Subject: reducer for our mid-size robot joint

Hello,

We build six-axis industrial robots. We need a precision speed reducer for one joint: a gear unit that sits between our servo motor and the arm, and carries the arm as well. We take 6,000 a year. Motor, brake and cables are ours.

The arm must turn at exactly 1/121 of motor speed and deliver 784 N m at 15 rpm for 6,000 hours. A crash stop can put 3,920 N m on it. The arm also brings a tilting moment of 2,150 N m and a thrust of 7,800 N. Backlash at the arm: one minute of arc at most. Mass: under 16 kg, including whatever sits on the motor shaft.

These faces exist already:
- Motor: 15 N m; shaft 22 x 40 mm with a 6 mm key and an M6 thread in its end. The shaft's shoulder lies 36 mm behind the mounting face. The motor goes on last and must come off without opening the unit.
- Housing: sixteen M8 on 208 mm, rim 222 h7. Some robots locate on a 190 h7 band, 18 to 32 mm ahead of the mounting face. Behind that face is a recess 170 mm wide and 10 mm deep.
- Arm: its face lies 78 mm ahead of the mounting face. It needs a 160 h7 hub, a 60 H7 recess 5 mm deep, twelve M8 on 142 mm, six M10 on 110 mm and a 6 H7 hole at radius 42 mm.

Arm and motor housing close the two ends. Grease must stay in, and dust and oil mist out, from 0 to 40 °C.

Factory cost should stay under 600 euros. The maker has turning, milling, gear cutting, broaching, presses, sheet metal, welding, moulding, heat treatment and coating, and grinds round and flat surfaces. It buys castings, forgings, bearings and standard parts.

Regards,
Joint engineering

# The design

## What the joint asks for

At an assumed 80% efficiency the motor gives 784 / 121 / 0.8 = 8.1 N m of its 15, at 15 x 121 = 1,815 rpm. The motor is no problem. Three other demands are:

- The crash stop is five times the rated torque.
- One minute of arc is 0.022 mm at a radius of 77 mm.
- The arm hangs on the reducer, so the main bearings belong to it.

## Fitting 121 to 1 behind a 160 mm hub

| Layout | Result at the brief's limits |
|---|---|
| Two planetary stages | 0.05 mm of tooth play at 60 mm radius is already 2.9 minutes at the arm |
| Strain wave gear | All torque crosses a wall thin enough to flex, a poor path for a fivefold overload |
| One cycloid stage, central eccentric | About 121 pins on a 154 mm circle leave a pitch of 4.0 mm, so the pins become needles |
| Spur stage, then cycloid stage on three cranks | Chosen: sturdy pins, and the first stage's play is divided by 40 |

With the case fixed, the ratio is 1 + pins x gear teeth / pinion teeth. Forty pins with 36 and 12 teeth give exactly 121. Two other splits also do:

- **30 pins and 4:1 gears.** On the same centres the gears grow to about 69 mm. With the same clearance their pockets reach radius 78.5, which leaves 1.5 mm of hub wall. The 36-tooth gears leave 3.5 mm.
- **60 pins and 2:1 gears.** Pins of 8 mm would stand 8.06 mm apart, with 0.06 mm of case left between them.

Module 1.75 puts the cranks at radius 42. The gears sit in pockets near the output face. The pinion reaches them from behind through a 35 mm bore, so it leaves with the motor.

## Discs, eccentrics and the crash stop

Two discs of 39 lobes orbit in opposition, so their side forces largely cancel. The throw is 1.5 mm. At rated torque each disc carries 392 N m:

- Turning the carrier takes 392 / (3 x 0.042) = 3.1 kN per eccentric.
- The pins' push adds 392 / (40 x 0.0015) / 3 = 2.2 kN.

The worst sum is 5.3 kN, or 26 kN in a crash, before the pins' smaller radial push. Eighteen 5 mm rollers on a 28 mm eccentric are good for 31 kN static. That leaves little for uneven sharing. A throw of 1.0 mm would raise the second term to 3.3 kN and the crash load to 32 kN, past the rollers.

The thinnest part of a crank is its 11 mm neck. At 5 x 8.1 = 40 N m it sees 155 MPa in torsion.

Each crank runs in two catalogue 30203 tapered bearings, with load centres about 32 mm apart. One carries up to 3.1 + 2.2 x 11.5 / 32 = 3.9 kN, or about 20 kN in a crash. Catalogues rate the 30203 near 19 kN static, so a stronger bearing must be chosen and its seats redrawn. A shim ground 0.02 mm over the room left sets a light preload; too much would eat bearing life.

## Carrying the arm around the discs

A slewing bearing beside the gears would add length and mass. Instead, two thin 140 x 175 x 15 ball bearings stand either side of the discs. Back to back, their 40° contact lines meet the axis 39 + 2 x 79 x tan 40° = 172 mm apart. The tilting moment then loads each with 12.5 kN. Face to face the spread would be 94 mm and the load 23 kN. Static capacity is about 15 x 46 x 9² x cos 40° = 43 kN.

The tall ribs of the outer rings also shut in the pins, and the inner rings guide the discs. A 2.03 mm spacer sets the preload.

## One carrier from two pieces

The discs must go on between the bearings, so the carrier splits. Three posts on the output half pass through windows in the discs to an end plate. Half the torque crosses that joint.

Six M10 screws at 58 N m clamp with about 58 / (0.2 x 0.010) = 29 kN each. Friction holds 6 x 29 x 0.15 x 50 = 1,305 N m, against 392 rated and 1,960 in a crash. Three 6 mm dowels take the rest: 655 N m at about 39 mm is 5.6 kN each, or 200 MPa in shear, and somewhat more when bearing loads pull on the joint. The ISO 2338 pins drawn are unhardened and may yield at that; hardened ISO 8734 pins must replace them. One dowel stands 1 mm further out, so the plate goes back one way only.

The bearing seats of both halves are ground with the pair pinned together. They stay a numbered pair.

## One minute of arc without a form grinder

Nominal play at the arm, in minutes:

- Pins: 0.002 mm over 58.5 mm gives 0.1.
- Gears: 0.10 mm at 31.5 mm, divided by 40, gives 0.3.
- Splines: 0.015 mm at 6.25 mm, divided by 40, gives 0.2.

That makes 0.6 and leaves 0.4 for the lobes. The eccentric rollers may add nothing, since 0.012 mm of play at radius 42 is another full minute. Eccentrics and races are therefore gauged, and each roller cage is picked by grade.

The shop grinds rounds and flats, and the cost aim speaks against buying a form grinder. So the case's pin grooves are fine-bored. Lobes left as hardened would add about a minute by distortion, so an outside shop form-grinds them, each flank 0 to 0.003 mm below its drawn line; one that stood proud by more than the pins' play would bind. That adds up to 0.006 mm over 58.5 mm, or 0.35 minutes, and brings the sum to 0.95. The pins are graded to 0.001 mm of play for this reason: with 0.004 mm the sum would be 1.3.

The main weakness is that only 0.05 is left for errors of the bored grooves, or 0.0009 mm at 58.5 mm, which fine boring can't be counted on to hold. A disc warmer than the case also runs tighter: about 2 °C uses up the pins' play. Gears and splines must therefore be paired more closely, to free some of the minute for pins and grooves. The shop's price, and whether it can hold 0.003 mm, are still to be asked. Before release, backlash and drag must be measured at the arm.

## Materials and processes at 6,000 a year

| Piece | Material | Process, and what it asks |
|---|---|---|
| Case | ductile iron | sand cast, turned, ground; grooves fine-bored, then opened |
| Carrier, end plate | steel C45 | forged, turned, milled, ground as a pair; drafted posts |
| Cycloid discs | bearing steel 100Cr6 | forged blank; lobes and races milled in one clamping; press-quenched; races ground; lobes form-ground outside, located on the races |
| Crankshafts | case-hardening steel 16MnCr5 | turned, splined, eccentrics milled, carburised, ground; reliefs at shoulders |
| Spur gears | case-hardening steel 16MnCr5 | forged, broached, hobbed, carburised |
| Input pinion | case-hardening steel 16MnCr5 | turned, keyway broached, hobbed, carburised; neck for the hob |
| Ring pins | bearing steel 100Cr6 | cropped from wire, hardened, centreless ground, sorted |
| Washers, shims | steel C45 | stamped, hardened, ground |
| Main spacer | steel C45 | parted from tube, hardened, ground |

Bearings, roller cages, circlips, screws, dowels and seals are bought.

## Keeping grease in

A 160 x 180 x 8 lip seal runs on the hub at π x 0.16 x 15 / 60 = 0.13 m/s, slow enough for an unhardened track. An O-ring in the case's rear face is squeezed from 2.0 to 1.5 mm. The output face has no groove, so the arm must bring its own seal there. Outside the gear pockets it finds a flat ring only 1.7 mm wide; the buyer must be asked whether the arm's face can seal on that. No cables or hoses pass through; the pinion fills the centre.

## Assembly and service

1. Build discs, roller cages, cranks, washers and cones into one set.
2. Fit circlips, shims, cups, spacer and rear bearing to the end plate.
3. Fit dowels, circlips, cups and front bearing to the carrier. Lower the case over it and stand the forty pins in greased grooves.
4. Lower in the crank set, then the end plate. Six screws set all preloads.
5. Slide on the gears, dot to dot with the cranks, between circlips. Fit the seals.
6. The robot builder slides in motor and pinion together.

The motor comes off with its pinion. The lip seal can be changed once the arm is off. New bearings mean regrinding shims and spacer, which is factory work.

## Check against the brief

| Target | Verdict |
|---|---|
| Ratio 121 | Met: 1 + 40 x 36 / 12 |
| 784 N m from a 15 N m motor | Motor met, at 8.1 N m; lobe contact, estimated near 1,600 MPa, to be tested |
| 6,000 hours | To be tested; crank bearings estimated at 12,000, eccentric rollers still to be worked out |
| 3,920 N m crash stop | Not met as drawn; the eccentric rollers are near their static limit, and the crank bearings are past theirs and must be changed, as must the dowels |
| Tilting moment and thrust | Static tilting load 12.5 of 43 kN; combined load and life to be tested |
| One minute of arc | To be tested; 0.95 by the sum with lobes form-ground within 0.003 mm, which leaves too little for the bored grooves until gears and splines are paired more closely |
| Under 16 kg | About 13.5 kg estimated with pinion; to be weighed |
| Existing faces | Sizes met, 152 mm wide and 6 mm deep in the 170 x 10 recess; but the gear pockets leave only three arcs of the 60 H7 recess, about 6 mm long each, to centre the arm. Whether that is enough, and at which angles the arm's holes lie, is to be asked |
| Motor off without opening the unit | Met; the 34 mm pinion boss clears its bore by 0.5 mm all round |
| Sealing, 0 to 40 °C | To be tested; relies on a seal in the arm's face |
| 600 euros | Not costed yet, which has to be done before tooling is ordered; served by catalogue taper bearings and near-shape blanks, while form-grinding the lobes works against it |

For the crash stop, the sixteen case bolts must each clamp with 3,920 / 0.104 / 16 / 0.15 = 15.7 kN. The arm's screws must be tightened harder than the carrier's: at 25 kN per M8 and 40 kN per M10 they hold 5.2 kN m.

design.py (build123d, millimetres) builds the pieces and their assembly, and ends with product, the parts list, where each made piece names the folder of its shop programs. Its other words: bodies: what moves as one, the first standing still; joins: how the copies of a body hold; joints: a tree, each at 0 in the pose drawn; flexible: thin and springy; loops: pins that close a linkage; couples: gears, screws, belts and cables; order: each copy with the way it comes from, and how far; show: about six seconds of the product at work; stands: false if it is held, hung or bolted down; mounted: what a wall, door or bench holds; hosted: borne by the machine named in part_of; planet: wheels on a carrier; part_of: the larger machine; carries: the load of its use; yearly: how many are made in a year; spec: the ratings, loads, sizes and flows of such a product; tolerances: datums, sizes and fits that matter, by piece.

FILE: design.py
"""RV cycloidal joint reducer, 80E (220E) frame, ratio 121, 784 N m."""
from math import acos, atan2, cos, degrees, hypot, pi, radians, sin, tan

from build123d import *


# Every made piece is built along z, with its rear (motor) end at z = 0.
EDGE, LEAD_IN = 0.5, 1.0                            # chamfers
RELIEF_W, RELIEF_DEEP = 1.0, 0.3                    # wheel relief at ground shoulders
NECK_FILLET = 1.0
PITCH = {8: 1.25, 10: 1.5}                          # ISO 261 coarse threads
TAP_DRILL = {8: 6.8, 10: 8.5}
TAP_RUN_OUT = 4.5                                   # drilled past a blind thread
REAM_STOCK, REAM_RUN_OUT = 0.2, 1
DRILL_POINT, JIG_DRILL_POINT = 140, 118
DRAFT = 5                                           # of the forged posts

# First stage
CRANKS, CRANK_R, FIRST_CRANK = 3, 42, 30
MODULE, PRESSURE_ANGLE, BACKLASH = 1.75, 20, 0.05
GEAR_TEETH, GEAR_SHIFT, GEAR_W, GEAR_SUNK = 36, -0.5, 7, 10
PINION_TEETH, PINION_SHIFT, PINION_W = 12, 0.5, 10
GEAR_D = MODULE * (GEAR_TEETH + 2 + 2 * GEAR_SHIFT)
TIP_CUT = 0.1                                       # modules off the pinion's tips, for a land that won't chip
PINION_D = MODULE * (PINION_TEETH + 2 + 2 * PINION_SHIFT - 2 * TIP_CUT)
DISH_D, DISH_DEEP = 26, 1.5
SPLINE_D, SPLINE_TEETH, SPLINE_MODULE, SPLINE_SHIFT, SPLINE_EDGE = 14, 10, 1.25, 0.8, 0.3
SPLINE_BORE, SPLINE_TIP_ROOM = 11.9, 0.3
SPLINE_MOUTH = 14.5                                 # lead-in on the gear's back
SPLINE_PLAY = 0.015                                 # gears and cranks are paired by grade after hardening
DOT_D, DOT_DEEP, CRANK_DOT_R = 1.2, 0.2, 5.3        # timing dot on the spline tooth that lies over the front eccentric
GEAR_DOT_R = 8.2                                    # its mate on the gear, under the circlip
TIMING_D, TIMING_DEEP, TIMING_R = 3, 3, 20          # a pin in the gear's back clocks it on broach, hob and assembly tray

# Second stage
PINS, PIN_D, PIN_R, ECCENTRICITY = 40, 8, 77, 1.5
LOBES = PINS - 1
LOBE_PITCH = 360 / LOBES
PIN_PLAY = 0.001                                    # over the highest lobes, set by the grade of the pins
RELIEF_SHIFT, RELIEF_OFFSET = 0.04, 0.025           # off the generating circle and pin: tips and roots run 0.016 clear
LOBE_EDGE, PIN_EDGE = 0.3, 0.8                      # lead-ins
LAND_W, PIN_L, DISC_W = 23, 22.8, 11.4
RATIO = 1 + PINS * GEAR_TEETH // PINION_TEETH

# Ratings of this frame, N m and N; motor, brake, encoder and cables belong to the robot
RATED_TORQUE, RATED_THRUST, EFFICIENCY = 784, 7800, 0.8
INPUT_TORQUE = round(RATED_TORQUE / RATIO / EFFICIENCY, 1)

# Bearings, rings and seals
MAIN_BORE, MAIN_D, MAIN_W = 140, 175, 15            # 40 degree angular contact
BALLS, BALL_D, BALL_R, BALL_Z = 46, 9, 79, 8
JOURNAL_D, CUP_D, TAPER_W, CONE_W, CUP_W = 17, 40, 13.25, 12, 11  # ISO 355 bearing 30203
MAIN_SEAT, JOURNAL_SEAT = MAIN_BORE + 0.03, JOURNAL_D + 0.015  # m5
CUP_SEAT = CUP_D - 0.02                             # N7
TAPER_SWELL = 0.05                                  # the press fits of cone and cup widen each bearing by this
TAPER_FITTED = TAPER_W + TAPER_SWELL
MAIN_HOUSING = MAIN_D + 0.015                       # H6
ECCENTRIC_D, ECCENTRIC_W, WEB_D = 28, 11, 24
ROLLERS, ROLLER_D, ROLLER_L, CAGE_W = 18, 5, 9.8, 11.3  # 31 kN static, for the shock torque
DISC_BORE = ECCENTRIC_D + 2 * ROLLER_D
ECCENTRIC_BAND, RACE_BAND = "js6", "JS6"            # as ground; every eccentric and race is gauged
RACE_POSITION = 0.01                                # zone of the eccentrics on their journals, and of a disc's races to each other
ROLLER_GRADE, ROLLER_SPAN = 0.001, 0.008            # the grades span both bands, and each cage is picked to sit 0 to 0.002 tight
WASHER_D, WASHER_BORE, WASHER_T = 34, 17.4, 1.5
SHIM_D, SHIM_BORE, SHIM_T = 39.6, 33, 1.5
SPACER_D, SPACER_BORE, SPACER_T = 152, 140.3, 2
CRANK_SQUEEZE, MAIN_SQUEEZE = 0.02, 0.03            # shim and spacer are this much thicker than the rooms that the pressed bearings leave
BORE_CLIP_T, BORE_GROOVE_D, BORE_GROOVE_W = 1.75, 42.5, 1.85  # DIN 472 for a bore of 40
GEAR_CLIP_T, GEAR_GROOVE_D, GEAR_GROOVE_W = 1, 13.4, 1.1      # DIN 471 for a shaft of 14
SEAL_D, SEAL_W = 180, 8
SEAL_DENTS, DENT_R, DENT_SIZE, FIRST_DENT = 12, 85.7, (2.8, 4.6, 0.8), 16
ORING_BORE, ORING_CORD, ORING_GROOVE_W, ORING_GROOVE_DEEP = 182, 2, 2.7, 1.5  # ISO 3601 face groove

# Stations along the axis, from the back of the end plate to the output face
LENGTH, HUB_PROUD, POCKET_DEEP, CRANK_SUNK = 84, 14, 19, 9
CASE_Z, RIM_T = 6, 5
LAND_Z = RIM_T + SPACER_T + MAIN_W
LAND_END = LAND_Z + LAND_W
MID_Z = LAND_Z + LAND_W / 2
PLATE_T = LAND_Z - WASHER_T
CRANK_Z = PLATE_T - CONE_W
GEAR_Z = LENGTH - GEAR_SUNK - GEAR_W

# Case: pilot 190 h7, rim 222 h7, sixteen holes for M8
FLANGE_D, FLANGE_T, PILOT_D, PILOT_L, BARREL_D = 222, 18, 190, 14, 189
PILOT_BLEND = 1
BOLTS, BOLT_D, BOLT_R = 16, 9, 104
LIFT_HOLES, LIFT_THREAD, LIFT_ANGLE = 2, 8, 1.5 * 360 / BOLTS
SEAT_RELIEF_W = 2
CASE_L = LENGTH - HUB_PROUD - CASE_Z
REAR_SEAT, FRONT_SEAT = LAND_Z - CASE_Z, LAND_END - CASE_Z

# Carrier: hub 160 h7, centring bore 60 H7, twelve M8, six M10 and a dowel hole 6 H7
HUB_D, POCKET_D, POCKET_EDGE = 160, 69, 0.8
SPIGOT_D, SPIGOT_DEEP, WELL_D, CENTRE_BORE = 60, 5, 52, 35
OUTPUT_THREADS = {8: (71, (-21, -9, 9, 21), 14), 10: (55, (-10, 10), 18)}  # radius, angles from a post
INDEX_D, INDEX_R, INDEX_DEEP = 6, 42, 10
POST_INNER, POST_OUTER, POST_FLANK, POST_CORNER, POST_ROOT = 27, 63, 27, 7, 3  # radii at the foot
WINDOW_ROOM = ECCENTRICITY + 1
SCREW, SCREW_L, SCREW_R, SCREW_ANGLES, SCREW_THREAD = 10, 25, 50, (-12, 12), 18  # ISO 4762
SCREW_HOLE, HEAD_BORE, HEAD_DEEP = 11, 18, 10.5
DOWEL_D, DOWEL_L, DOWEL_DEEP = 6, 24, 13            # ISO 2338 m6, 1.5 d and more from the edges of the posts
DOWEL_RADII = (40, 39, 39)                          # one stands out, so that the end plate goes on one way only
DOWEL_SEAT = DOWEL_D - 0.02                         # P7 in the posts and H7 in the end plate, from one pass of a stepped reamer
CUP_POSITION = 0.02                                 # zone of the cup seats, which are ground in line through the pinned pair
PLATE_D = 152
CARRIER_L = LENGTH - PLATE_T
POST_L = LAND_W + 2 * WASHER_T
SHOULDER_Z = LAND_END + MAIN_W - PLATE_T            # the front inner ring bears here, and the seal's track begins
FLOOR_Z = CARRIER_L - POCKET_DEEP
FRONT_CLIP_Z = POST_L + TAPER_FITTED                # both bore circlips bear on the outer flanks of their grooves
FRONT_GROOVE_Z = FRONT_CLIP_Z + BORE_CLIP_T - BORE_GROOVE_W
SHIM_Z = PLATE_T - TAPER_FITTED - SHIM_T
REAR_GROOVE_Z = SHIM_Z - BORE_CLIP_T

# Crankshaft
CRANK_L = LENGTH - CRANK_SUNK - CRANK_Z
THROW_Z = CONE_W + WASHER_T
THROW_END = THROW_Z + LAND_W
JOURNAL_END = THROW_END + THROW_Z
SPLINE_L, SPLINE_NECK = 10.5, 11                    # the neck lets a shaper cutter run out
CLIP_GROOVES = (GEAR_Z - CRANK_Z - GEAR_GROOVE_W, GEAR_Z - CRANK_Z + GEAR_W - DISH_DEEP)
CENTRE_D = 4.5                                      # 60 degree centres
CENTRE_DEEP = CENTRE_D / 2 / tan(radians(30))

# Input pinion, for a 130-frame servo motor: shaft 22 x 40, DIN 6885 key 6 x 6 x 36, M6 draw bolt on a sealing washer
MOTOR_TORQUE = 15                                   # N m
PINION_L, NECK_D, NECK_L, TAPER_L, SHANK_D, BOSS_D, BOSS_L = 104, 18, 15, 8, 28, 34, 48
MOTOR_BORE, MOTOR_DEEP, DRAW_HOLE = 22, 42, 6.6
KEY_W, KEY_TO, CHIP_ROOM_D, CHIP_ROOM_W = 6, 13.8, 28.5, 4
KEY_L = MOTOR_DEEP - CHIP_ROOM_W
PINION_Z = GEAR_Z + GEAR_W - PINION_L

THROW = 37                                          # the way that the front eccentrics point
EARS_DOWN = -90
SWING = 60
CRANK_ANGLES = [FIRST_CRANK + k * 360 / CRANKS for k in range(CRANKS)]
POST_ANGLES = [a + 180 / CRANKS for a in CRANK_ANGLES]
VALLEY = -LOBE_PITCH / 4                            # from a crank bore: one disc, turned over, serves as the other
CASE_ANGLE = (THROW + 360) / PINS                   # where the pins mesh at that throw
PINION_ANGLE = FIRST_CRANK + 180 / PINION_TEETH - (THROW - FIRST_CRANK - 180) * GEAR_TEETH / PINION_TEETH

STANDING = (Align.CENTER, Align.CENTER, Align.MIN)


def polar(r, angle):
    return r * cos(radians(angle)), r * sin(radians(angle))


def about_posts(r, angles):
    """Places at radius r, at these angles from each post."""
    return [polar(r, post + a) for post in POST_ANGLES for a in angles]


CRANK_AT = [polar(CRANK_R, a) for a in CRANK_ANGLES]
SCREW_AT = about_posts(SCREW_R, SCREW_ANGLES)
DOWEL_AT = [polar(r, post) for r, post in zip(DOWEL_RADII, POST_ANGLES)]
INDEX_AT = polar(INDEX_R, POST_ANGLES[0])


def point_length(d, angle=DRILL_POINT):
    return d / 2 / tan(radians(angle / 2))


def half_section(*corners):
    """The section of a round piece through corners (diameter, z) or (diameter, z, chamfer)."""
    with BuildSketch(Plane.XZ) as section:
        with BuildLine():
            Polyline([(d / 2, z) for d, z, *_ in corners], close=True)
        make_face()
        for d, z, *size in corners:
            if size:
                chamfer(section.vertices().sort_by_distance((d / 2, z, 0))[0], size[0])
    return section.sketch


def circles(part, d):
    return part.edges().filter_by(GeomType.CIRCLE).filter_by(lambda edge: abs(2 * edge.radius - d) < 0.01).sort_by(Axis.Z)


def blind_hole(d, deep, drill_d, run_out, angle=DRILL_POINT):
    """The room of a countersunk hole below z = 0, tapped or reamed to d."""
    with BuildPart() as room:
        revolve(half_section((0, 0), (drill_d, 0), (drill_d, -deep - run_out), (0, -deep - run_out - point_length(drill_d, angle))), Axis.Z)
        revolve(half_section((0, 0), (d + 2 * EDGE, 0), (d, -EDGE), (d, -deep), (0, -deep)), Axis.Z)
    return room.part


def timing_hole(d, deep):
    """The room that a jig drill leaves below z = 0."""
    with BuildPart() as room:
        revolve(half_section((0, 0), (d, 0), (d, -deep), (0, -deep - point_length(d, JIG_DRILL_POINT))), Axis.Z)
    return room.part


def through_hole(d, length, edge=EDGE):
    """The room of a hole from z = 0 up, chamfered at both mouths."""
    with BuildPart() as room:
        revolve(half_section((0, 0), (d + 2 * edge, 0), (d, edge), (d, length - edge), (d + 2 * edge, length), (0, length)), Axis.Z)
    return room.part


def involute_outline(module, teeth, shift, backlash, tip_d, root_d=None):
    """Involute teeth with rounded roots, the first on +x."""
    angle = radians(PRESSURE_ANGLE)
    base, tip = module * teeth / 2 * cos(angle), tip_d / 2
    root = root_d / 2 if root_d else module * (teeth / 2 - 1.25 + shift)
    at_base = (pi / 2 + 2 * shift * tan(angle) - backlash / module) / teeth + tan(angle) - angle
    foot = max(base, root)
    radii = [foot + (tip - foot) * (k / 5) ** 1.5 for k in range(6)]
    halves = [degrees(at_base - tan(acos(base / r)) + acos(base / r)) for r in radii]
    step, at_root = 360 / teeth, halves[0] + degrees((foot - root) / 2 / root)
    with BuildSketch() as outline:
        with BuildLine():
            for a in (k * step for k in range(teeth)):
                for side in (-1, 1):
                    Spline([polar(r, a + side * half) for r, half in zip(radii, halves)])
                    if root < base:
                        TangentArc(polar(base, a + side * halves[0]), polar(root, a + side * at_root), tangent=polar(-1, a + side * halves[0]))
                ThreePointArc(polar(tip, a - halves[-1]), polar(tip, a), polar(tip, a + halves[-1]))
                ThreePointArc(polar(root, a + at_root), polar(root, a + step / 2), polar(root, a + step - at_root))
        make_face()
    return outline.sketch


def spline_hole():
    return involute_outline(SPLINE_MODULE, SPLINE_TEETH, SPLINE_SHIFT, 0, SPLINE_D + SPLINE_TIP_ROOM, SPLINE_BORE)


def lobe_point(turn):
    """The disc's relieved flank, inside the shortened epicycloid by the generating pin's radius; turn counts lobes from a valley."""
    t, circle, pin = 2 * pi * turn / LOBES, PIN_R - RELIEF_SHIFT, PIN_D / 2 - RELIEF_OFFSET
    x, y = circle * cos(t) - ECCENTRICITY * cos(PINS * t), circle * sin(t) - ECCENTRICITY * sin(PINS * t)
    normal = atan2(circle * sin(t) - ECCENTRICITY * PINS * sin(PINS * t), circle * cos(t) - ECCENTRICITY * PINS * cos(PINS * t))
    x, y = x - pin * cos(normal), y - pin * sin(normal)
    return polar(hypot(x, y), degrees(atan2(y, x)) + VALLEY)


def lobe_turns(count):
    """Steps over one lobe, closer together in the valleys."""
    return [k / count - 0.8 * sin(2 * pi * k / count) / (2 * pi) for k in range(count + 1)]


def post_outlines(grow=0.0, first_crank=FIRST_CRANK):
    """The three posts at their feet; grown, they are the windows of a disc."""
    with BuildSketch() as outlines:
        Circle(POST_OUTER + grow)
        Circle(POST_INNER - grow, mode=Mode.SUBTRACT)
        with PolarLocations(CRANK_R, CRANKS):
            Circle(POST_FLANK - grow, mode=Mode.SUBTRACT)
        fillet(outlines.vertices(), POST_CORNER + grow)
    return outlines.sketch.rotate(Axis.Z, first_crank)


def posts(length):
    with BuildPart() as three:
        with BuildSketch(Plane.XY.offset(POST_L)):
            add(post_outlines())
        extrude(amount=-length, taper=DRAFT)
    return three.part


def post_feet(part):
    on_floor = part.edges().filter_by_position(Axis.Z, POST_L - 0.01, POST_L + 0.01)
    return on_floor.filter_by(lambda edge: POST_INNER - 1 < hypot((edge @ 0.5).X, (edge @ 0.5).Y) < POST_OUTER + 1)


def make_case():
    relief_d, groove_d = MAIN_D + 2 * RELIEF_DEEP, ORING_BORE + 2 * ORING_GROOVE_W
    step_z = FLANGE_T + PILOT_L
    with BuildPart() as case:
        revolve(half_section(
            (MAIN_HOUSING, 0, LEAD_IN), (ORING_BORE, 0), (ORING_BORE, ORING_GROOVE_DEEP), (groove_d, ORING_GROOVE_DEEP), (groove_d, 0),
            (FLANGE_D, 0, EDGE), (FLANGE_D, FLANGE_T, EDGE), (PILOT_D, FLANGE_T), (PILOT_D, step_z - EDGE), (BARREL_D, step_z),
            (BARREL_D, CASE_L, LEAD_IN), (SEAL_D, CASE_L, EDGE), (SEAL_D, CASE_L - SEAL_W), (MAIN_HOUSING, CASE_L - SEAL_W, LEAD_IN),
            (MAIN_HOUSING, FRONT_SEAT + SEAT_RELIEF_W), (relief_d, FRONT_SEAT + SEAT_RELIEF_W), (relief_d, FRONT_SEAT), (2 * PIN_R, FRONT_SEAT),
            (2 * PIN_R, REAR_SEAT, EDGE), (relief_d, REAR_SEAT), (relief_d, REAR_SEAT - SEAT_RELIEF_W), (MAIN_HOUSING, REAR_SEAT - SEAT_RELIEF_W)), Axis.Z)
        fillet(circles(case, PILOT_D)[0], PILOT_BLEND)
        with PolarLocations(PIN_R, PINS):  # pin grooves, fine-bored from the ground bearing seat instead of form-ground
            Cylinder(PIN_D / 2, CASE_L, align=STANDING, rotation=(0, 0, 180), mode=Mode.SUBTRACT)
            with Locations((0, 0, REAR_SEAT)):  # their lead-ins
                Cone(PIN_D / 2 + EDGE, PIN_D / 2 - EDGE, 2 * EDGE, align=STANDING, rotation=(0, 0, 180), mode=Mode.SUBTRACT)
        with PolarLocations(BOLT_R, BOLTS):
            add(through_hole(BOLT_D, FLANGE_T), mode=Mode.SUBTRACT)
        with PolarLocations(BOLT_R, LIFT_HOLES, LIFT_ANGLE):
            add(through_hole(LIFT_THREAD, FLANGE_T), mode=Mode.SUBTRACT)
    return case.part


def make_carrier():
    relief_d = MAIN_BORE - 2 * RELIEF_DEEP
    with BuildPart() as carrier:
        revolve(half_section(
            (CENTRE_BORE, POST_L), (MAIN_SEAT, POST_L, LEAD_IN), (MAIN_SEAT, SHOULDER_Z - RELIEF_W), (relief_d, SHOULDER_Z - RELIEF_W),
            (relief_d, SHOULDER_Z), (HUB_D, SHOULDER_Z, EDGE), (HUB_D, CARRIER_L, LEAD_IN), (SPIGOT_D, CARRIER_L, EDGE),
            (SPIGOT_D, CARRIER_L - SPIGOT_DEEP), (WELL_D, CARRIER_L - SPIGOT_DEEP, EDGE), (WELL_D, FLOOR_Z), (CENTRE_BORE, FLOOR_Z, EDGE)), Axis.Z)
        # Posts, their flanks as forged
        add(posts(POST_L))
        fillet(post_feet(carrier), POST_ROOT)
        # Gear pockets, seats of the cups and circlip grooves
        with Locations(Plane.XY.offset(CARRIER_L)), Locations(*CRANK_AT):
            CounterSinkHole(POCKET_D / 2, POCKET_D / 2 + POCKET_EDGE, POCKET_DEEP, 90)
        with Locations(Plane.XY.offset(POST_L)), Locations(*CRANK_AT):
            add(through_hole(CUP_SEAT, FLOOR_Z - POST_L), mode=Mode.SUBTRACT)
        with Locations(Plane.XY.offset(FRONT_GROOVE_Z)), Locations(*CRANK_AT):
            Cylinder(BORE_GROOVE_D / 2, BORE_GROOVE_W, align=STANDING, mode=Mode.SUBTRACT)
        # Output face
        with Locations(Plane.XY.offset(CARRIER_L)):
            for thread, (r, angles, deep) in OUTPUT_THREADS.items():
                with Locations(*about_posts(r, angles)):
                    add(blind_hole(thread, deep, TAP_DRILL[thread], TAP_RUN_OUT), mode=Mode.SUBTRACT)
            with Locations(INDEX_AT):
                add(blind_hole(INDEX_D, INDEX_DEEP, INDEX_D - REAM_STOCK, REAM_RUN_OUT), mode=Mode.SUBTRACT)
        # Ends of the posts
        with Locations(*SCREW_AT):
            add(blind_hole(SCREW, SCREW_THREAD, TAP_DRILL[SCREW], TAP_RUN_OUT, JIG_DRILL_POINT), rotation=(180, 0, 0), mode=Mode.SUBTRACT)
        with Locations(*DOWEL_AT):
            add(blind_hole(DOWEL_SEAT, DOWEL_DEEP, DOWEL_D - REAM_STOCK, 0, JIG_DRILL_POINT), rotation=(180, 0, 0), mode=Mode.SUBTRACT)
    return carrier.part


def make_end_plate():  # its seats are ground in line with the carrier's, as a pinned and numbered pair
    relief_d = MAIN_BORE - 2 * RELIEF_DEEP
    with BuildPart() as plate:
        revolve(half_section(
            (CENTRE_BORE, 0, LEAD_IN), (PLATE_D, 0, EDGE), (PLATE_D, RIM_T, EDGE), (relief_d, RIM_T), (relief_d, RIM_T + RELIEF_W),
            (MAIN_SEAT, RIM_T + RELIEF_W), (MAIN_SEAT, PLATE_T, LEAD_IN), (CENTRE_BORE, PLATE_T, EDGE)), Axis.Z)
        with Locations(*CRANK_AT):
            add(through_hole(CUP_SEAT, PLATE_T), mode=Mode.SUBTRACT)
            with Locations((0, 0, REAR_GROOVE_Z)):
                Cylinder(BORE_GROOVE_D / 2, BORE_GROOVE_W, align=STANDING, mode=Mode.SUBTRACT)
        with Locations(*SCREW_AT):
            Cylinder(SCREW_HOLE / 2, PLATE_T, align=STANDING, mode=Mode.SUBTRACT)
            Cylinder(HEAD_BORE / 2, HEAD_DEEP, align=STANDING, mode=Mode.SUBTRACT)
        chamfer(circles(plate, HEAD_BORE).group_by(Axis.Z)[0], EDGE)
        with Locations(*DOWEL_AT):
            add(through_hole(DOWEL_D, PLATE_T), mode=Mode.SUBTRACT)
    return plate.part


def make_cycloid_disc():
    with BuildPart() as disc:
        with BuildSketch():
            with BuildLine():  # lobes, milled, press-quenched, then form-ground by an outside shop, each flank 0 to 0.003 below this line
                for lobe in range(LOBES):
                    Spline([lobe_point(lobe + turn) for turn in lobe_turns(24)])
            make_face()
            Circle(CENTRE_BORE / 2, mode=Mode.SUBTRACT)
            add(post_outlines(WINDOW_ROOM, 0), mode=Mode.SUBTRACT)
        extrude(amount=DISC_W)
        chamfer([edge for side in disc.faces().filter_by(Plane.XY) for edge in side.outer_wire().edges()], LOBE_EDGE)
        with PolarLocations(CRANK_R, CRANKS):
            add(through_hole(DISC_BORE, DISC_W), mode=Mode.SUBTRACT)
    return disc.part


def make_crankshaft():
    relief_d, spline_z = JOURNAL_D - 2 * RELIEF_DEEP, CRANK_L - SPLINE_L
    grooves = [corner for z in CLIP_GROOVES for corner in
               ((SPLINE_D, z), (GEAR_GROOVE_D, z), (GEAR_GROOVE_D, z + GEAR_GROOVE_W), (SPLINE_D, z + GEAR_GROOVE_W))]
    with BuildPart() as crank:
        revolve(half_section(
            (0, CENTRE_DEEP), (CENTRE_D, 0), (JOURNAL_SEAT, 0, EDGE), (JOURNAL_SEAT, THROW_Z - RELIEF_W), (relief_d, THROW_Z - RELIEF_W),
            (relief_d, THROW_Z), (WEB_D, THROW_Z), (WEB_D, THROW_END), (relief_d, THROW_END), (relief_d, THROW_END + RELIEF_W),
            (JOURNAL_SEAT, THROW_END + RELIEF_W), (JOURNAL_SEAT, JOURNAL_END, EDGE), (SPLINE_NECK, JOURNAL_END), (SPLINE_NECK, spline_z),
            (SPLINE_D, spline_z), *grooves, (SPLINE_D, CRANK_L, SPLINE_EDGE), (CENTRE_D, CRANK_L), (0, CRANK_L - CENTRE_DEEP)), Axis.Z)
        fillet(circles(crank, SPLINE_NECK), NECK_FILLET)
        # Two eccentrics, half a turn apart
        with Locations((-ECCENTRICITY, 0, THROW_Z), (ECCENTRICITY, 0, THROW_END - ECCENTRIC_W)):
            Cylinder(ECCENTRIC_D / 2, ECCENTRIC_W, align=STANDING)
        rims = circles(crank, ECCENTRIC_D)
        chamfer([rims[0], rims[-1]], EDGE)
        # Spline, one tooth in line with the front eccentric
        with BuildSketch(Plane.XY.offset(spline_z)):
            Circle(SPLINE_D)
            add(involute_outline(SPLINE_MODULE, SPLINE_TEETH, SPLINE_SHIFT, SPLINE_PLAY, SPLINE_D + SPLINE_TIP_ROOM), mode=Mode.SUBTRACT)
        extrude(amount=SPLINE_L, mode=Mode.SUBTRACT)
        with Locations((CRANK_DOT_R, 0, CRANK_L)):
            add(timing_hole(DOT_D, DOT_DEEP), mode=Mode.SUBTRACT)
    return crank.part


def make_spur_gear():
    with BuildPart() as gear:
        extrude(involute_outline(MODULE, GEAR_TEETH, GEAR_SHIFT, BACKLASH, GEAR_D), GEAR_W)
        with Locations((0, 0, GEAR_W - DISH_DEEP)):
            Cone(DISH_D / 2, DISH_D / 2 + DISH_DEEP, DISH_DEEP, align=STANDING, mode=Mode.SUBTRACT)
        Cone(SPLINE_MOUTH / 2, SPLINE_BORE / 2, EDGE, align=STANDING, mode=Mode.SUBTRACT)
        extrude(spline_hole(), GEAR_W, mode=Mode.SUBTRACT)
        # Timing: dot and hole lie on the line through a tooth and a gap of the spline
        with Locations((GEAR_DOT_R, 0, GEAR_W - DISH_DEEP)):
            add(timing_hole(DOT_D, DOT_DEEP), mode=Mode.SUBTRACT)
        with Locations((TIMING_R, 0, 0)):
            add(timing_hole(TIMING_D, TIMING_DEEP), rotation=(180, 0, 0), mode=Mode.SUBTRACT)
    return gear.part


def make_input_pinion():
    teeth_z = PINION_L - PINION_W
    with BuildPart() as pinion:
        revolve(half_section(
            (MOTOR_BORE, 0, EDGE), (BOSS_D, 0, EDGE), (BOSS_D, BOSS_L, LEAD_IN), (SHANK_D, BOSS_L), (SHANK_D, teeth_z - NECK_L - TAPER_L),
            (NECK_D, teeth_z - NECK_L), (NECK_D, teeth_z), (PINION_D, teeth_z), (PINION_D, PINION_L, EDGE), (DRAW_HOLE, PINION_L, EDGE),
            (DRAW_HOLE, MOTOR_DEEP), (CHIP_ROOM_D, MOTOR_DEEP), (CHIP_ROOM_D, KEY_L), (MOTOR_BORE, KEY_L)), Axis.Z)
        fillet(circles(pinion, NECK_D)[-1], NECK_FILLET)
        Box(KEY_TO, KEY_W, KEY_L, align=(Align.MIN, Align.CENTER, Align.MIN), mode=Mode.SUBTRACT)
        with BuildSketch(Plane.XY.offset(teeth_z)):
            Circle(PINION_D)
            add(involute_outline(MODULE, PINION_TEETH, PINION_SHIFT, BACKLASH, PINION_D + 0.1), mode=Mode.SUBTRACT)
        extrude(amount=PINION_W, mode=Mode.SUBTRACT)
    return pinion.part


def plain_pin(d, length, edge):
    with BuildPart() as pin:
        Cylinder(d / 2, length, align=STANDING)
        chamfer(pin.edges().filter_by(GeomType.CIRCLE), edge)
    return pin.part


def flat_ring(d, bore, thick):
    with BuildPart() as ring:
        with BuildSketch():
            Circle(d / 2)
            Circle(bore / 2, mode=Mode.SUBTRACT)
        extrude(amount=thick)
    return ring.part


def make_ring_pin():
    return plain_pin(PIN_D - PIN_PLAY, PIN_L, PIN_EDGE)


def make_thrust_washer():
    return flat_ring(WASHER_D, WASHER_BORE, WASHER_T)


def make_crank_shim():  # ground to the stack as gauged with cones and cups pressed home, for 0.5 to 1 kN of preload
    return flat_ring(SHIM_D, SHIM_BORE, SHIM_T + CRANK_SQUEEZE)


def make_main_spacer():  # ground to the gauged stack, for 4 to 5 kN of preload
    return flat_ring(SPACER_D, SPACER_BORE, SPACER_T + MAIN_SQUEEZE)


# Bought parts. The faces of the bearings that look toward the discs lie at z = 0.
def ball_ring(*corners):
    with BuildPart() as ring:
        revolve(half_section(*corners), Axis.Z)
        with Locations((0, 0, BALL_Z)):
            Torus(BALL_R, BALL_D / 2 + 0.02, mode=Mode.SUBTRACT)
    return ring.part


def make_main_outer_ring():
    rib, shoulder, mouth, width = 156, 167, 170, 12
    return ball_ring((rib, 0), (MAIN_D, 0, LEAD_IN), (MAIN_D, width, EDGE), (mouth, width), (shoulder, BALL_Z), (rib, BALL_Z))


def make_main_inner_ring():
    rib, shoulder, nose = 153, 149.5, 147
    return ball_ring((MAIN_BORE, 0, EDGE), (nose, 0), (shoulder, BALL_Z), (rib, BALL_Z), (rib, MAIN_W), (MAIN_BORE, MAIN_W, LEAD_IN))


def make_main_ball_cage():
    wall, width = 1.6, 7
    with BuildPart() as cage:
        with BuildSketch(Plane.XY.offset(BALL_Z - 1)):
            Circle(BALL_R + wall)
            Circle(BALL_R + 0.3, mode=Mode.SUBTRACT)
        extrude(amount=width)
        with Locations((0, 0, BALL_Z)), PolarLocations(BALL_R, BALLS):
            Sphere(BALL_D / 2, rotation=(0, 90, 0))
    return cage.part


def make_taper_cup():
    wide, narrow = 36.5, 31.4
    with BuildPart() as cup:
        revolve(half_section((wide, TAPER_W - CUP_W), (CUP_D, TAPER_W - CUP_W, 0.3), (CUP_D, TAPER_W, EDGE), (narrow, TAPER_W)), Axis.Z)
    return cup.part


def make_taper_cone():  # with its rollers, and without their cage
    rollers, large, small, length, lean, at = 14, 5.6, 5, 8, 10.9, (14.48, 0, 6.6)
    with BuildPart() as cone:
        revolve(half_section((JOURNAL_D, 0, LEAD_IN), (29, 0), (29, 2.3), (25.6, 2), (22.3, 10.4), (23.5, 10.8), (23.5, CONE_W), (JOURNAL_D, CONE_W, 0.3)), Axis.Z)
        with PolarLocations(0, rollers), Locations(at):
            Cone(large / 2, small / 2, length, rotation=(0, -lean, 0))
    return cone.part


def make_roller_cage():
    r, wall = (ECCENTRIC_D + ROLLER_D) / 2, 3
    with BuildPart() as cage:
        with BuildSketch():
            Circle(r + wall / 2)
            Circle(r - wall / 2, mode=Mode.SUBTRACT)
        extrude(amount=CAGE_W)
        with Locations((0, 0, CAGE_W / 2)), PolarLocations(r, ROLLERS):
            Cylinder(ROLLER_D / 2, ROLLER_L)
    return cage.part


def make_bore_circlip():
    back, ends, ear, eye, gap = 3.9, 2.3, 5.8, 2.5, 8
    r = BORE_GROOVE_D / 2
    with BuildPart() as clip:
        with BuildSketch():
            Circle(r)
            with Locations(((back - ends) / 2, 0)):
                Circle(r - (back + ends) / 2, mode=Mode.SUBTRACT)
            eyes = [polar(r - ear / 2 - 0.1, side * 21) for side in (-1, 1)]
            with Locations(*eyes):
                Circle(ear / 2)
                Circle(eye / 2, mode=Mode.SUBTRACT)
            with Locations((r, 0)):
                Rectangle(r, gap, mode=Mode.SUBTRACT)
        extrude(amount=BORE_CLIP_T)
    return clip.part


def make_gear_circlip():
    back, ends, ear, ear_w, eye, gap = 2.1, 1.1, 3.5, 4.8, 1.7, 3
    r = GEAR_GROOVE_D / 2
    with BuildPart() as clip:
        with BuildSketch():
            with Locations((r, 0)):
                Rectangle(2 * r, gap + 2 * ear_w)
            Circle(r + ear + 0.3, mode=Mode.INTERSECT)
            with Locations(((ends - back) / 2, 0)):
                Circle(r + (back + ends) / 2)
            Circle(r, mode=Mode.SUBTRACT)
            with Locations((r, 0)):
                Rectangle(2 * r, gap, mode=Mode.SUBTRACT)
            with Locations(*[polar(r + ear / 2 + 0.2, side * 25) for side in (-1, 1)]):
                Circle(eye / 2, mode=Mode.SUBTRACT)
        extrude(amount=GEAR_CLIP_T)
    return clip.part


def make_lip_seal():
    lip, outside = HUB_D - 0.4, SEAL_D + 0.3  # ISO 6194 allowance of a rubber-covered case
    rim, band, heel = 175.6, 165.6, 166.5  # diameters of the cased rim, the flat band and the back of the lip
    band_z, web_z = SEAL_W - 0.4, SEAL_W - 3
    with BuildPart() as seal:
        revolve(half_section(
            (outside, 0, EDGE), (outside, SEAL_W, 0.8), (rim, SEAL_W), (rim - 1, band_z), (band, band_z), (band - 1, band_z - 1),
            (lip, band_z + 0.2), (lip, band_z - 0.5), (lip + 3, web_z),  # dust lip
            (lip, 2), (lip + 2.4, 0.6), (heel, 0.6), (heel, web_z), (rim, web_z), (rim, 0)), Axis.Z)  # sprung lip
        with Locations((0, 0, band_z - DENT_SIZE[2])), PolarLocations(DENT_R, SEAL_DENTS):
            Box(*DENT_SIZE, align=STANDING, mode=Mode.SUBTRACT)
    return seal.part


def make_o_ring():
    with BuildPart() as ring:
        Torus((ORING_BORE + ORING_CORD) / 2, ORING_CORD / 2)
    return ring.part


def make_carrier_screw():
    head_d, key, key_deep = 16, 8, 5.5
    with BuildPart() as screw:
        revolve(half_section((0, -SCREW_L), (SCREW, -SCREW_L, 0.6), (SCREW, 0), (head_d, 0), (head_d, SCREW, 0.9), (0, SCREW)), Axis.Z)
        with BuildSketch(Plane.XY.offset(SCREW)):
            RegularPolygon(key / 2, 6, major_radius=False)
        extrude(amount=-key_deep, mode=Mode.SUBTRACT)
    return screw.part


def make_dowel():
    return plain_pin(DOWEL_D, DOWEL_L, DOWEL_D / 10)


def place(z, at=(0, 0), angle=0, over=False):
    """A piece at station z of the reducer, which stands on its rim and faces -y; over turns it to face the motor."""
    return Pos(0, LENGTH, FLANGE_D / 2) * Rot(90, 0, 0) * Pos(*at, z) * Rot(0, 0, angle) * Rot(180 * over, 0, 0)


def thrown(at, side):
    """The centre of the front (1) or rear (-1) eccentric about an axis."""
    x, y = polar(side * ECCENTRICITY, THROW)
    return at[0] + x, at[1] + y


def either_side(gap, places=((0, 0),), angle=0, eccentric=False):
    """Front copies, then rear copies, each facing away from the middle of the pins."""
    return [place(MID_Z + side * gap, thrown(at, side) if eccentric else at, angle, side < 0) for side in (1, -1) for at in places]

if __name__ == "__main__":
    disc, crank, gear, pin = make_cycloid_disc(), make_crankshaft(), make_spur_gear(), make_ring_pin()
    washer, shim, cage, cone, cup = make_thrust_washer(), make_crank_shim(), make_roller_cage(), make_taper_cone(), make_taper_cup()
    outer, inner, balls = make_main_outer_ring(), make_main_inner_ring(), make_main_ball_cage()
    bore_clip, gear_clip, screw, dowel = make_bore_circlip(), make_gear_circlip(), make_carrier_screw(), make_dowel()
    bore_clip_z = (PLATE_T + FRONT_CLIP_Z, REAR_GROOVE_Z)
    gear_clip_z = (GEAR_Z + GEAR_W - DISH_DEEP, GEAR_Z - GEAR_CLIP_T)
    assembly = Compound(children=[
        place(CASE_Z, angle=CASE_ANGLE) * make_case(),  # Case-1
        place(PLATE_T) * make_carrier(),  # Carrier-1
        place(0) * make_end_plate(),  # End plate-1
        place(RIM_T) * make_main_spacer(),  # Main spacer-1
        place(PINION_Z, angle=PINION_ANGLE) * make_input_pinion(),  # Input pinion-1
        *[at * disc for at in either_side((LAND_W / 2 - DISC_W) / 2, angle=FIRST_CRANK, eccentric=True)],  # Cycloid disc
        *[place(MID_Z - PIN_L / 2, polar(PIN_R, CASE_ANGLE + k * 360 / PINS)) * pin for k in range(PINS)],  # Ring pin
        *[place(CRANK_Z, at, THROW) * crank for at in CRANK_AT],  # Crankshaft
        *[place(GEAR_Z, at, THROW) * gear for at in CRANK_AT],  # Spur gear
        *[place(z, at, EARS_DOWN) * gear_clip for z in gear_clip_z for at in CRANK_AT],  # Gear circlip
        *[at * cage for at in either_side((LAND_W / 2 - CAGE_W) / 2, CRANK_AT, eccentric=True)],  # Roller cage
        *[at * washer for at in either_side(LAND_W / 2, CRANK_AT)],  # Thrust washer
        *[at * cone for at in either_side(POST_L / 2, CRANK_AT)],  # Taper cone
        *[at * cup for at in either_side(POST_L / 2 + TAPER_SWELL, CRANK_AT)],  # Taper cup
        *[place(SHIM_Z, at) * shim for at in CRANK_AT],  # Crank shim
        *[place(z, at, a) * bore_clip for z in bore_clip_z for at, a in zip(CRANK_AT, CRANK_ANGLES)],  # Bore circlip
        *[at * outer for at in either_side(LAND_W / 2)],  # Main outer ring
        *[at * inner for at in either_side(LAND_W / 2)],  # Main inner ring
        *[at * balls for at in either_side(LAND_W / 2)],  # Main ball cage
        *[place(HEAD_DEEP, at, over=True) * screw for at in SCREW_AT],  # Carrier screw
        *[place(PLATE_T + DOWEL_DEEP - DOWEL_L, at) * dowel for at in DOWEL_AT],  # Dowel
        place(CASE_Z + CASE_L - SEAL_W, angle=FIRST_DENT) * make_lip_seal(),  # Lip seal-1
        place(CASE_Z + ORING_GROOVE_DEEP - ORING_CORD / 2) * make_o_ring(),  # O-ring-1
    ])


def copies(piece, last, first=1):
    return [f"{piece}-{k}" for k in range(first, last + 1)]


def front(piece):
    return copies(piece, CRANKS)


def rear(piece):
    return copies(piece, 2 * CRANKS, CRANKS + 1)


def point(z, at=(0, 0)):
    return list(place(z, at).position)


def paired_seats(joint_z, seat_z, dowel_z):
    """Carrier or end plate: the cup seats are placed from the joint face, the main bearing's seat and the odd dowel."""
    return {"datums": [[*polar(SCREW_R, POST_ANGLES[0]), joint_z], [MAIN_SEAT / 2, 0, seat_z], [*polar(DOWEL_RADII[0] + DOWEL_D / 2, POST_ANGLES[0]), dowel_z]],
            "features": [{"at": [*at, seat_z], "d": CUP_SEAT, "position": CUP_POSITION} for at in CRANK_AT]}


def races(d, band, places):
    """Crankshaft or disc: the faces on which the graded rollers run without play."""
    return {"features": [{"at": at, "d": d, "size": band, "position": RACE_POSITION} for at in places]}


FRONT, REAR = [0, -1, 0], [0, 1, 0]
EACH_CRANK = range(1, CRANKS + 1)
DISCS = {"front disc": 1, "rear disc": -1}
MAIN_BEARING = f"angular contact ball bearing {MAIN_BORE} x {MAIN_D} x {MAIN_W}, 40 degrees"
TAPER_BEARING = "tapered roller bearing 30203"
ROLLER_BEARING = f"roller bearing, cage and rollers, K {ECCENTRIC_D} x {DISC_BORE} x {CAGE_W}, rollers in grades of {ROLLER_GRADE} to {ROLLER_SPAN} over and under"

product = {
    "name": "RV cycloidal joint reducer, 80E frame, ratio 121",
    "yearly": 6000,
    "part_of": "industrial robot joint with its servo motor",
    "stands": False,
    "mounted": ["Case-1"],
    "pieces": {
        "Case": {"folder": "case", "material": "ductile iron", "finish": "bright steel"},  # bare machined iron
        "Carrier": {"folder": "carrier", "material": "steel C45", "finish": "bright steel"},
        "End plate": {"folder": "end_plate", "material": "steel C45", "finish": "bright steel"},
        "Cycloid disc": {"folder": "cycloid_disc", "material": "bearing steel 100Cr6", "finish": "steel"},
        "Crankshaft": {"folder": "crankshaft", "material": "case-hardening steel 16MnCr5", "finish": "bright steel"},
        "Spur gear": {"folder": "spur_gear", "material": "case-hardening steel 16MnCr5", "finish": "matt steel"},
        "Input pinion": {"folder": "input_pinion", "material": "case-hardening steel 16MnCr5", "finish": "blackened steel"},
        "Ring pin": {"folder": "ring_pin", "material": "bearing steel 100Cr6", "finish": "bright steel"},
        "Thrust washer": {"folder": "thrust_washer", "material": "steel C45", "finish": "steel"},
        "Crank shim": {"folder": "crank_shim", "material": "steel C45", "finish": "steel"},
        "Main spacer": {"folder": "main_spacer", "material": "steel C45", "finish": "steel"},
        "Main outer ring": {"bought": MAIN_BEARING, "material": "bearing steel 100Cr6", "finish": "steel"},
        "Main inner ring": {"bought": MAIN_BEARING, "material": "bearing steel 100Cr6", "finish": "steel"},
        "Main ball cage": {"bought": MAIN_BEARING, "material": "bearing steel 100Cr6", "finish": "steel", "grams": 142},
        "Taper cone": {"bought": TAPER_BEARING, "material": "bearing steel 100Cr6", "finish": "steel"},
        "Taper cup": {"bought": TAPER_BEARING, "material": "bearing steel 100Cr6", "finish": "steel"},
        "Roller cage": {"bought": ROLLER_BEARING, "material": "bearing steel 100Cr6", "finish": "steel"},
        "Bore circlip": {"bought": "circlip DIN 472 40 x 1.75", "material": "spring steel", "finish": "blackened steel", "flexible": True},
        "Gear circlip": {"bought": "circlip DIN 471 14 x 1", "material": "spring steel", "finish": "blackened steel", "flexible": True},
        "Carrier screw": {"bought": f"ISO4762 M{SCREW}x{SCREW_L}", "finish": "blackened steel"},  # class 12.9, at 58 N m with threadlocker
        "Dowel": {"bought": f"ISO2338 {DOWEL_D}x{DOWEL_L}"},
        "Lip seal": {"bought": f"radial shaft seal {HUB_D} x {SEAL_D} x {SEAL_W}, NBR, with garter spring and dust lip", "material": "rubber NBR", "finish": "black rubber", "grams": 70},
        "O-ring": {"bought": f"ORING {ORING_BORE}x{ORING_CORD}", "material": "rubber NBR"},
    },
    "bodies": {
        "case": ["Case-1", "Lip seal-1", "O-ring-1", *copies("Main outer ring", 2), *copies("Ring pin", PINS)],  # the pins turn in their grooves
        "carrier": ["Carrier-1", "End plate-1", "Main spacer-1", *copies("Main inner ring", 2), *copies("Main ball cage", 2), *copies("Taper cup", 6),
                    *copies("Bore circlip", 6), *copies("Crank shim", 3), *copies("Carrier screw", 6), *copies("Dowel", 3)],
        **{f"crank {k}": [f"Crankshaft-{k}", f"Spur gear-{k}",
                          *[f"{piece}-{n}" for piece in ("Gear circlip", "Thrust washer", "Taper cone") for n in (k, k + CRANKS)]] for k in EACH_CRANK},
        "front disc": ["Cycloid disc-1", *front("Roller cage")],
        "rear disc": ["Cycloid disc-2", *rear("Roller cage")],
        "pinion": ["Input pinion-1"],
    },
    "joins": [
        ["Lip seal-1", "Case-1", "press"],
        ["O-ring-1", "Case-1", "press"],  # grease holds it in its groove until the robot's mount squeezes it by a quarter
        ["Main inner ring-1", "Carrier-1", "press"], ["Main inner ring-2", "End plate-1", "press"],
        *[[f"Dowel-{k}", "Carrier-1", "press"] for k in EACH_CRANK],
        *[[f"Taper cone-{n}", f"Crankshaft-{k}", "press"] for k in EACH_CRANK for n in (k, k + CRANKS)],
        *[[cup, "Carrier-1", "press"] for cup in front("Taper cup")],
        *[[cup, "End plate-1", "press"] for cup in rear("Taper cup")],
        *[[f"Gear circlip-{n}", f"Crankshaft-{k}", "snap"] for k in EACH_CRANK for n in (k, k + CRANKS)],
        *[[clip, "Carrier-1", "snap"] for clip in front("Bore circlip")],
        *[[clip, "End plate-1", "snap"] for clip in rear("Bore circlip")],
    ],
    "joints": [
        {"name": "input", "type": "hinge", "on": "case", "moves": "pinion", "at": point(PINION_Z + MOTOR_DEEP / 2), "axis": FRONT, "hosted": True},  # in the motor's bearings
        {"name": "output", "type": "hinge", "on": "case", "moves": "carrier", "at": point(MID_Z), "axis": FRONT},
        *[{"name": f"crank {k}", "type": "hinge", "on": "carrier", "moves": f"crank {k}", "at": point(MID_Z, at), "axis": FRONT} for k, at in zip(EACH_CRANK, CRANK_AT)],
        *[{"name": name, "type": "hinge", "on": "crank 1", "moves": name, "at": point(MID_Z + side * LAND_W / 4, thrown(CRANK_AT[0], side)), "axis": FRONT}
          for name, side in DISCS.items()],
    ],
    "loops": [{"between": [name, f"crank {k}"], "at": point(MID_Z + side * LAND_W / 4, thrown(CRANK_AT[k - 1], side)), "axis": FRONT}
              for name, side in DISCS.items() for k in EACH_CRANK[1:]],
    "couples": [
        *[{"follows": f"crank {k}", "drive": "input", "ratio": -PINS / RATIO, "between": [f"Spur gear-{k}", "Input pinion-1"], "planet": True} for k in EACH_CRANK],
        {"follows": "output", "drive": "crank 1", "ratio": -1 / PINS, "between": ["Ring pin-4", "Cycloid disc-1"]},  # all forty pins and both discs mesh
    ],
    "order": [
        {"group": "crank set", "steps": [
            {"put": ["Cycloid disc-1"]},
            {"put": front("Roller cage"), "from": FRONT, "travel": 20},  # all six in the grade that their gauged eccentric and race call for
            {"put": front("Crankshaft"), "from": REAR, "travel": 50},  # all three dots point the same way
            {"put": rear("Roller cage"), "from": REAR, "travel": 30},
            {"put": ["Cycloid disc-2"], "from": REAR, "travel": 30},
            {"put": rear("Thrust washer"), "from": REAR, "travel": 20},
            {"put": rear("Taper cone"), "from": REAR, "travel": 20},
            {"put": front("Thrust washer"), "from": FRONT, "travel": 35},
            {"put": front("Taper cone"), "from": FRONT, "travel": 35}]},
        {"group": "end plate", "steps": [
            {"put": ["End plate-1"]},
            {"put": rear("Bore circlip"), "from": REAR, "travel": 15},
            {"put": front("Crank shim"), "from": FRONT, "travel": 20},
            {"put": rear("Taper cup"), "from": FRONT, "travel": 20},  # pressed home on shim and circlip
            {"put": ["Main spacer-1"], "from": FRONT, "travel": 20},
            {"put": ["Main inner ring-2", "Main ball cage-2", "Main outer ring-2"], "from": FRONT, "travel": 20}]},
        {"put": ["Carrier-1"]},
        {"put": front("Dowel"), "from": REAR, "travel": 20},
        {"put": front("Bore circlip"), "from": FRONT, "travel": 30},
        {"put": front("Taper cup"), "from": REAR, "travel": 45},  # pressed home on the circlip
        {"put": ["Main inner ring-1", "Main ball cage-1", "Main outer ring-1"], "from": REAR, "travel": 60},
        {"put": ["Case-1"], "from": REAR, "travel": 70},
        {"put": copies("Ring pin", PINS), "from": REAR, "travel": 45},  # into the open, greased grooves; they stand on the outer ring's rib
        {"put": ["@crank set"], "from": REAR, "travel": 80},  # the case is free to turn into mesh
        {"put": ["@end plate"], "from": REAR, "travel": 30},
        {"put": copies("Carrier screw", 6), "from": REAR, "travel": 50},  # they draw the plate onto the posts, which sets all preloads
        {"put": rear("Gear circlip"), "from": FRONT, "travel": 25},
        {"put": front("Spur gear"), "from": FRONT, "travel": 25},  # dot to dot
        {"put": front("Gear circlip"), "from": FRONT, "travel": 20},
        {"put": ["Lip seal-1"], "from": FRONT, "travel": 30},
        {"put": ["O-ring-1"], "from": REAR, "travel": 15},
        {"put": ["Input pinion-1"], "from": REAR, "travel": 80},  # the customer does this, with the pinion on the motor
    ],
    "show": [
        {"move": {"input": SWING * RATIO}, "seconds": 4},
        {"move": {"input": 0}, "seconds": 3},
    ],
    "carries": [{"on": ["Carrier-1"], "newtons": RATED_THRUST, "way": REAR}],
    "tolerances": {
        "together": [["Carrier", "End plate"]],  # screwed up as a numbered pair, then drilled and reamed for the dowels
        "Carrier": paired_seats(0, POST_L + CUP_W / 2, DOWEL_DEEP / 2),
        "End plate": paired_seats(PLATE_T, PLATE_T - CUP_W / 2, PLATE_T - DOWEL_DEEP / 2),
        "Crankshaft": races(ECCENTRIC_D, ECCENTRIC_BAND, [[side * ECCENTRICITY, 0, MID_Z - CRANK_Z + side * LAND_W / 4] for side in DISCS.values()]),
        "Cycloid disc": races(DISC_BORE, RACE_BAND, [[*polar(CRANK_R, a - FIRST_CRANK), DISC_W / 2] for a in CRANK_ANGLES]),
    },
    "spec": {
        "grams": 13500,
        "size": [FLANGE_D, LENGTH - PINION_Z, FLANGE_D],
        "mates": [["Case-1", f"PCD {2 * BOLT_R}"], *[["Carrier-1", f"PCD {2 * r}"] for r, _, _ in OUTPUT_THREADS.values()]],
        "loads": [{"joint": "output", "newton_metres": RATED_TORQUE}, {"joint": "input", "newton_metres": INPUT_TORQUE}],
        "work": [{"drive": "input", "by": "motor", "out": "output", "travel": 360 / RATIO, "newtons": 1000 * RATED_TORQUE, "rated": 1000 * MOTOR_TORQUE}],
    },
}
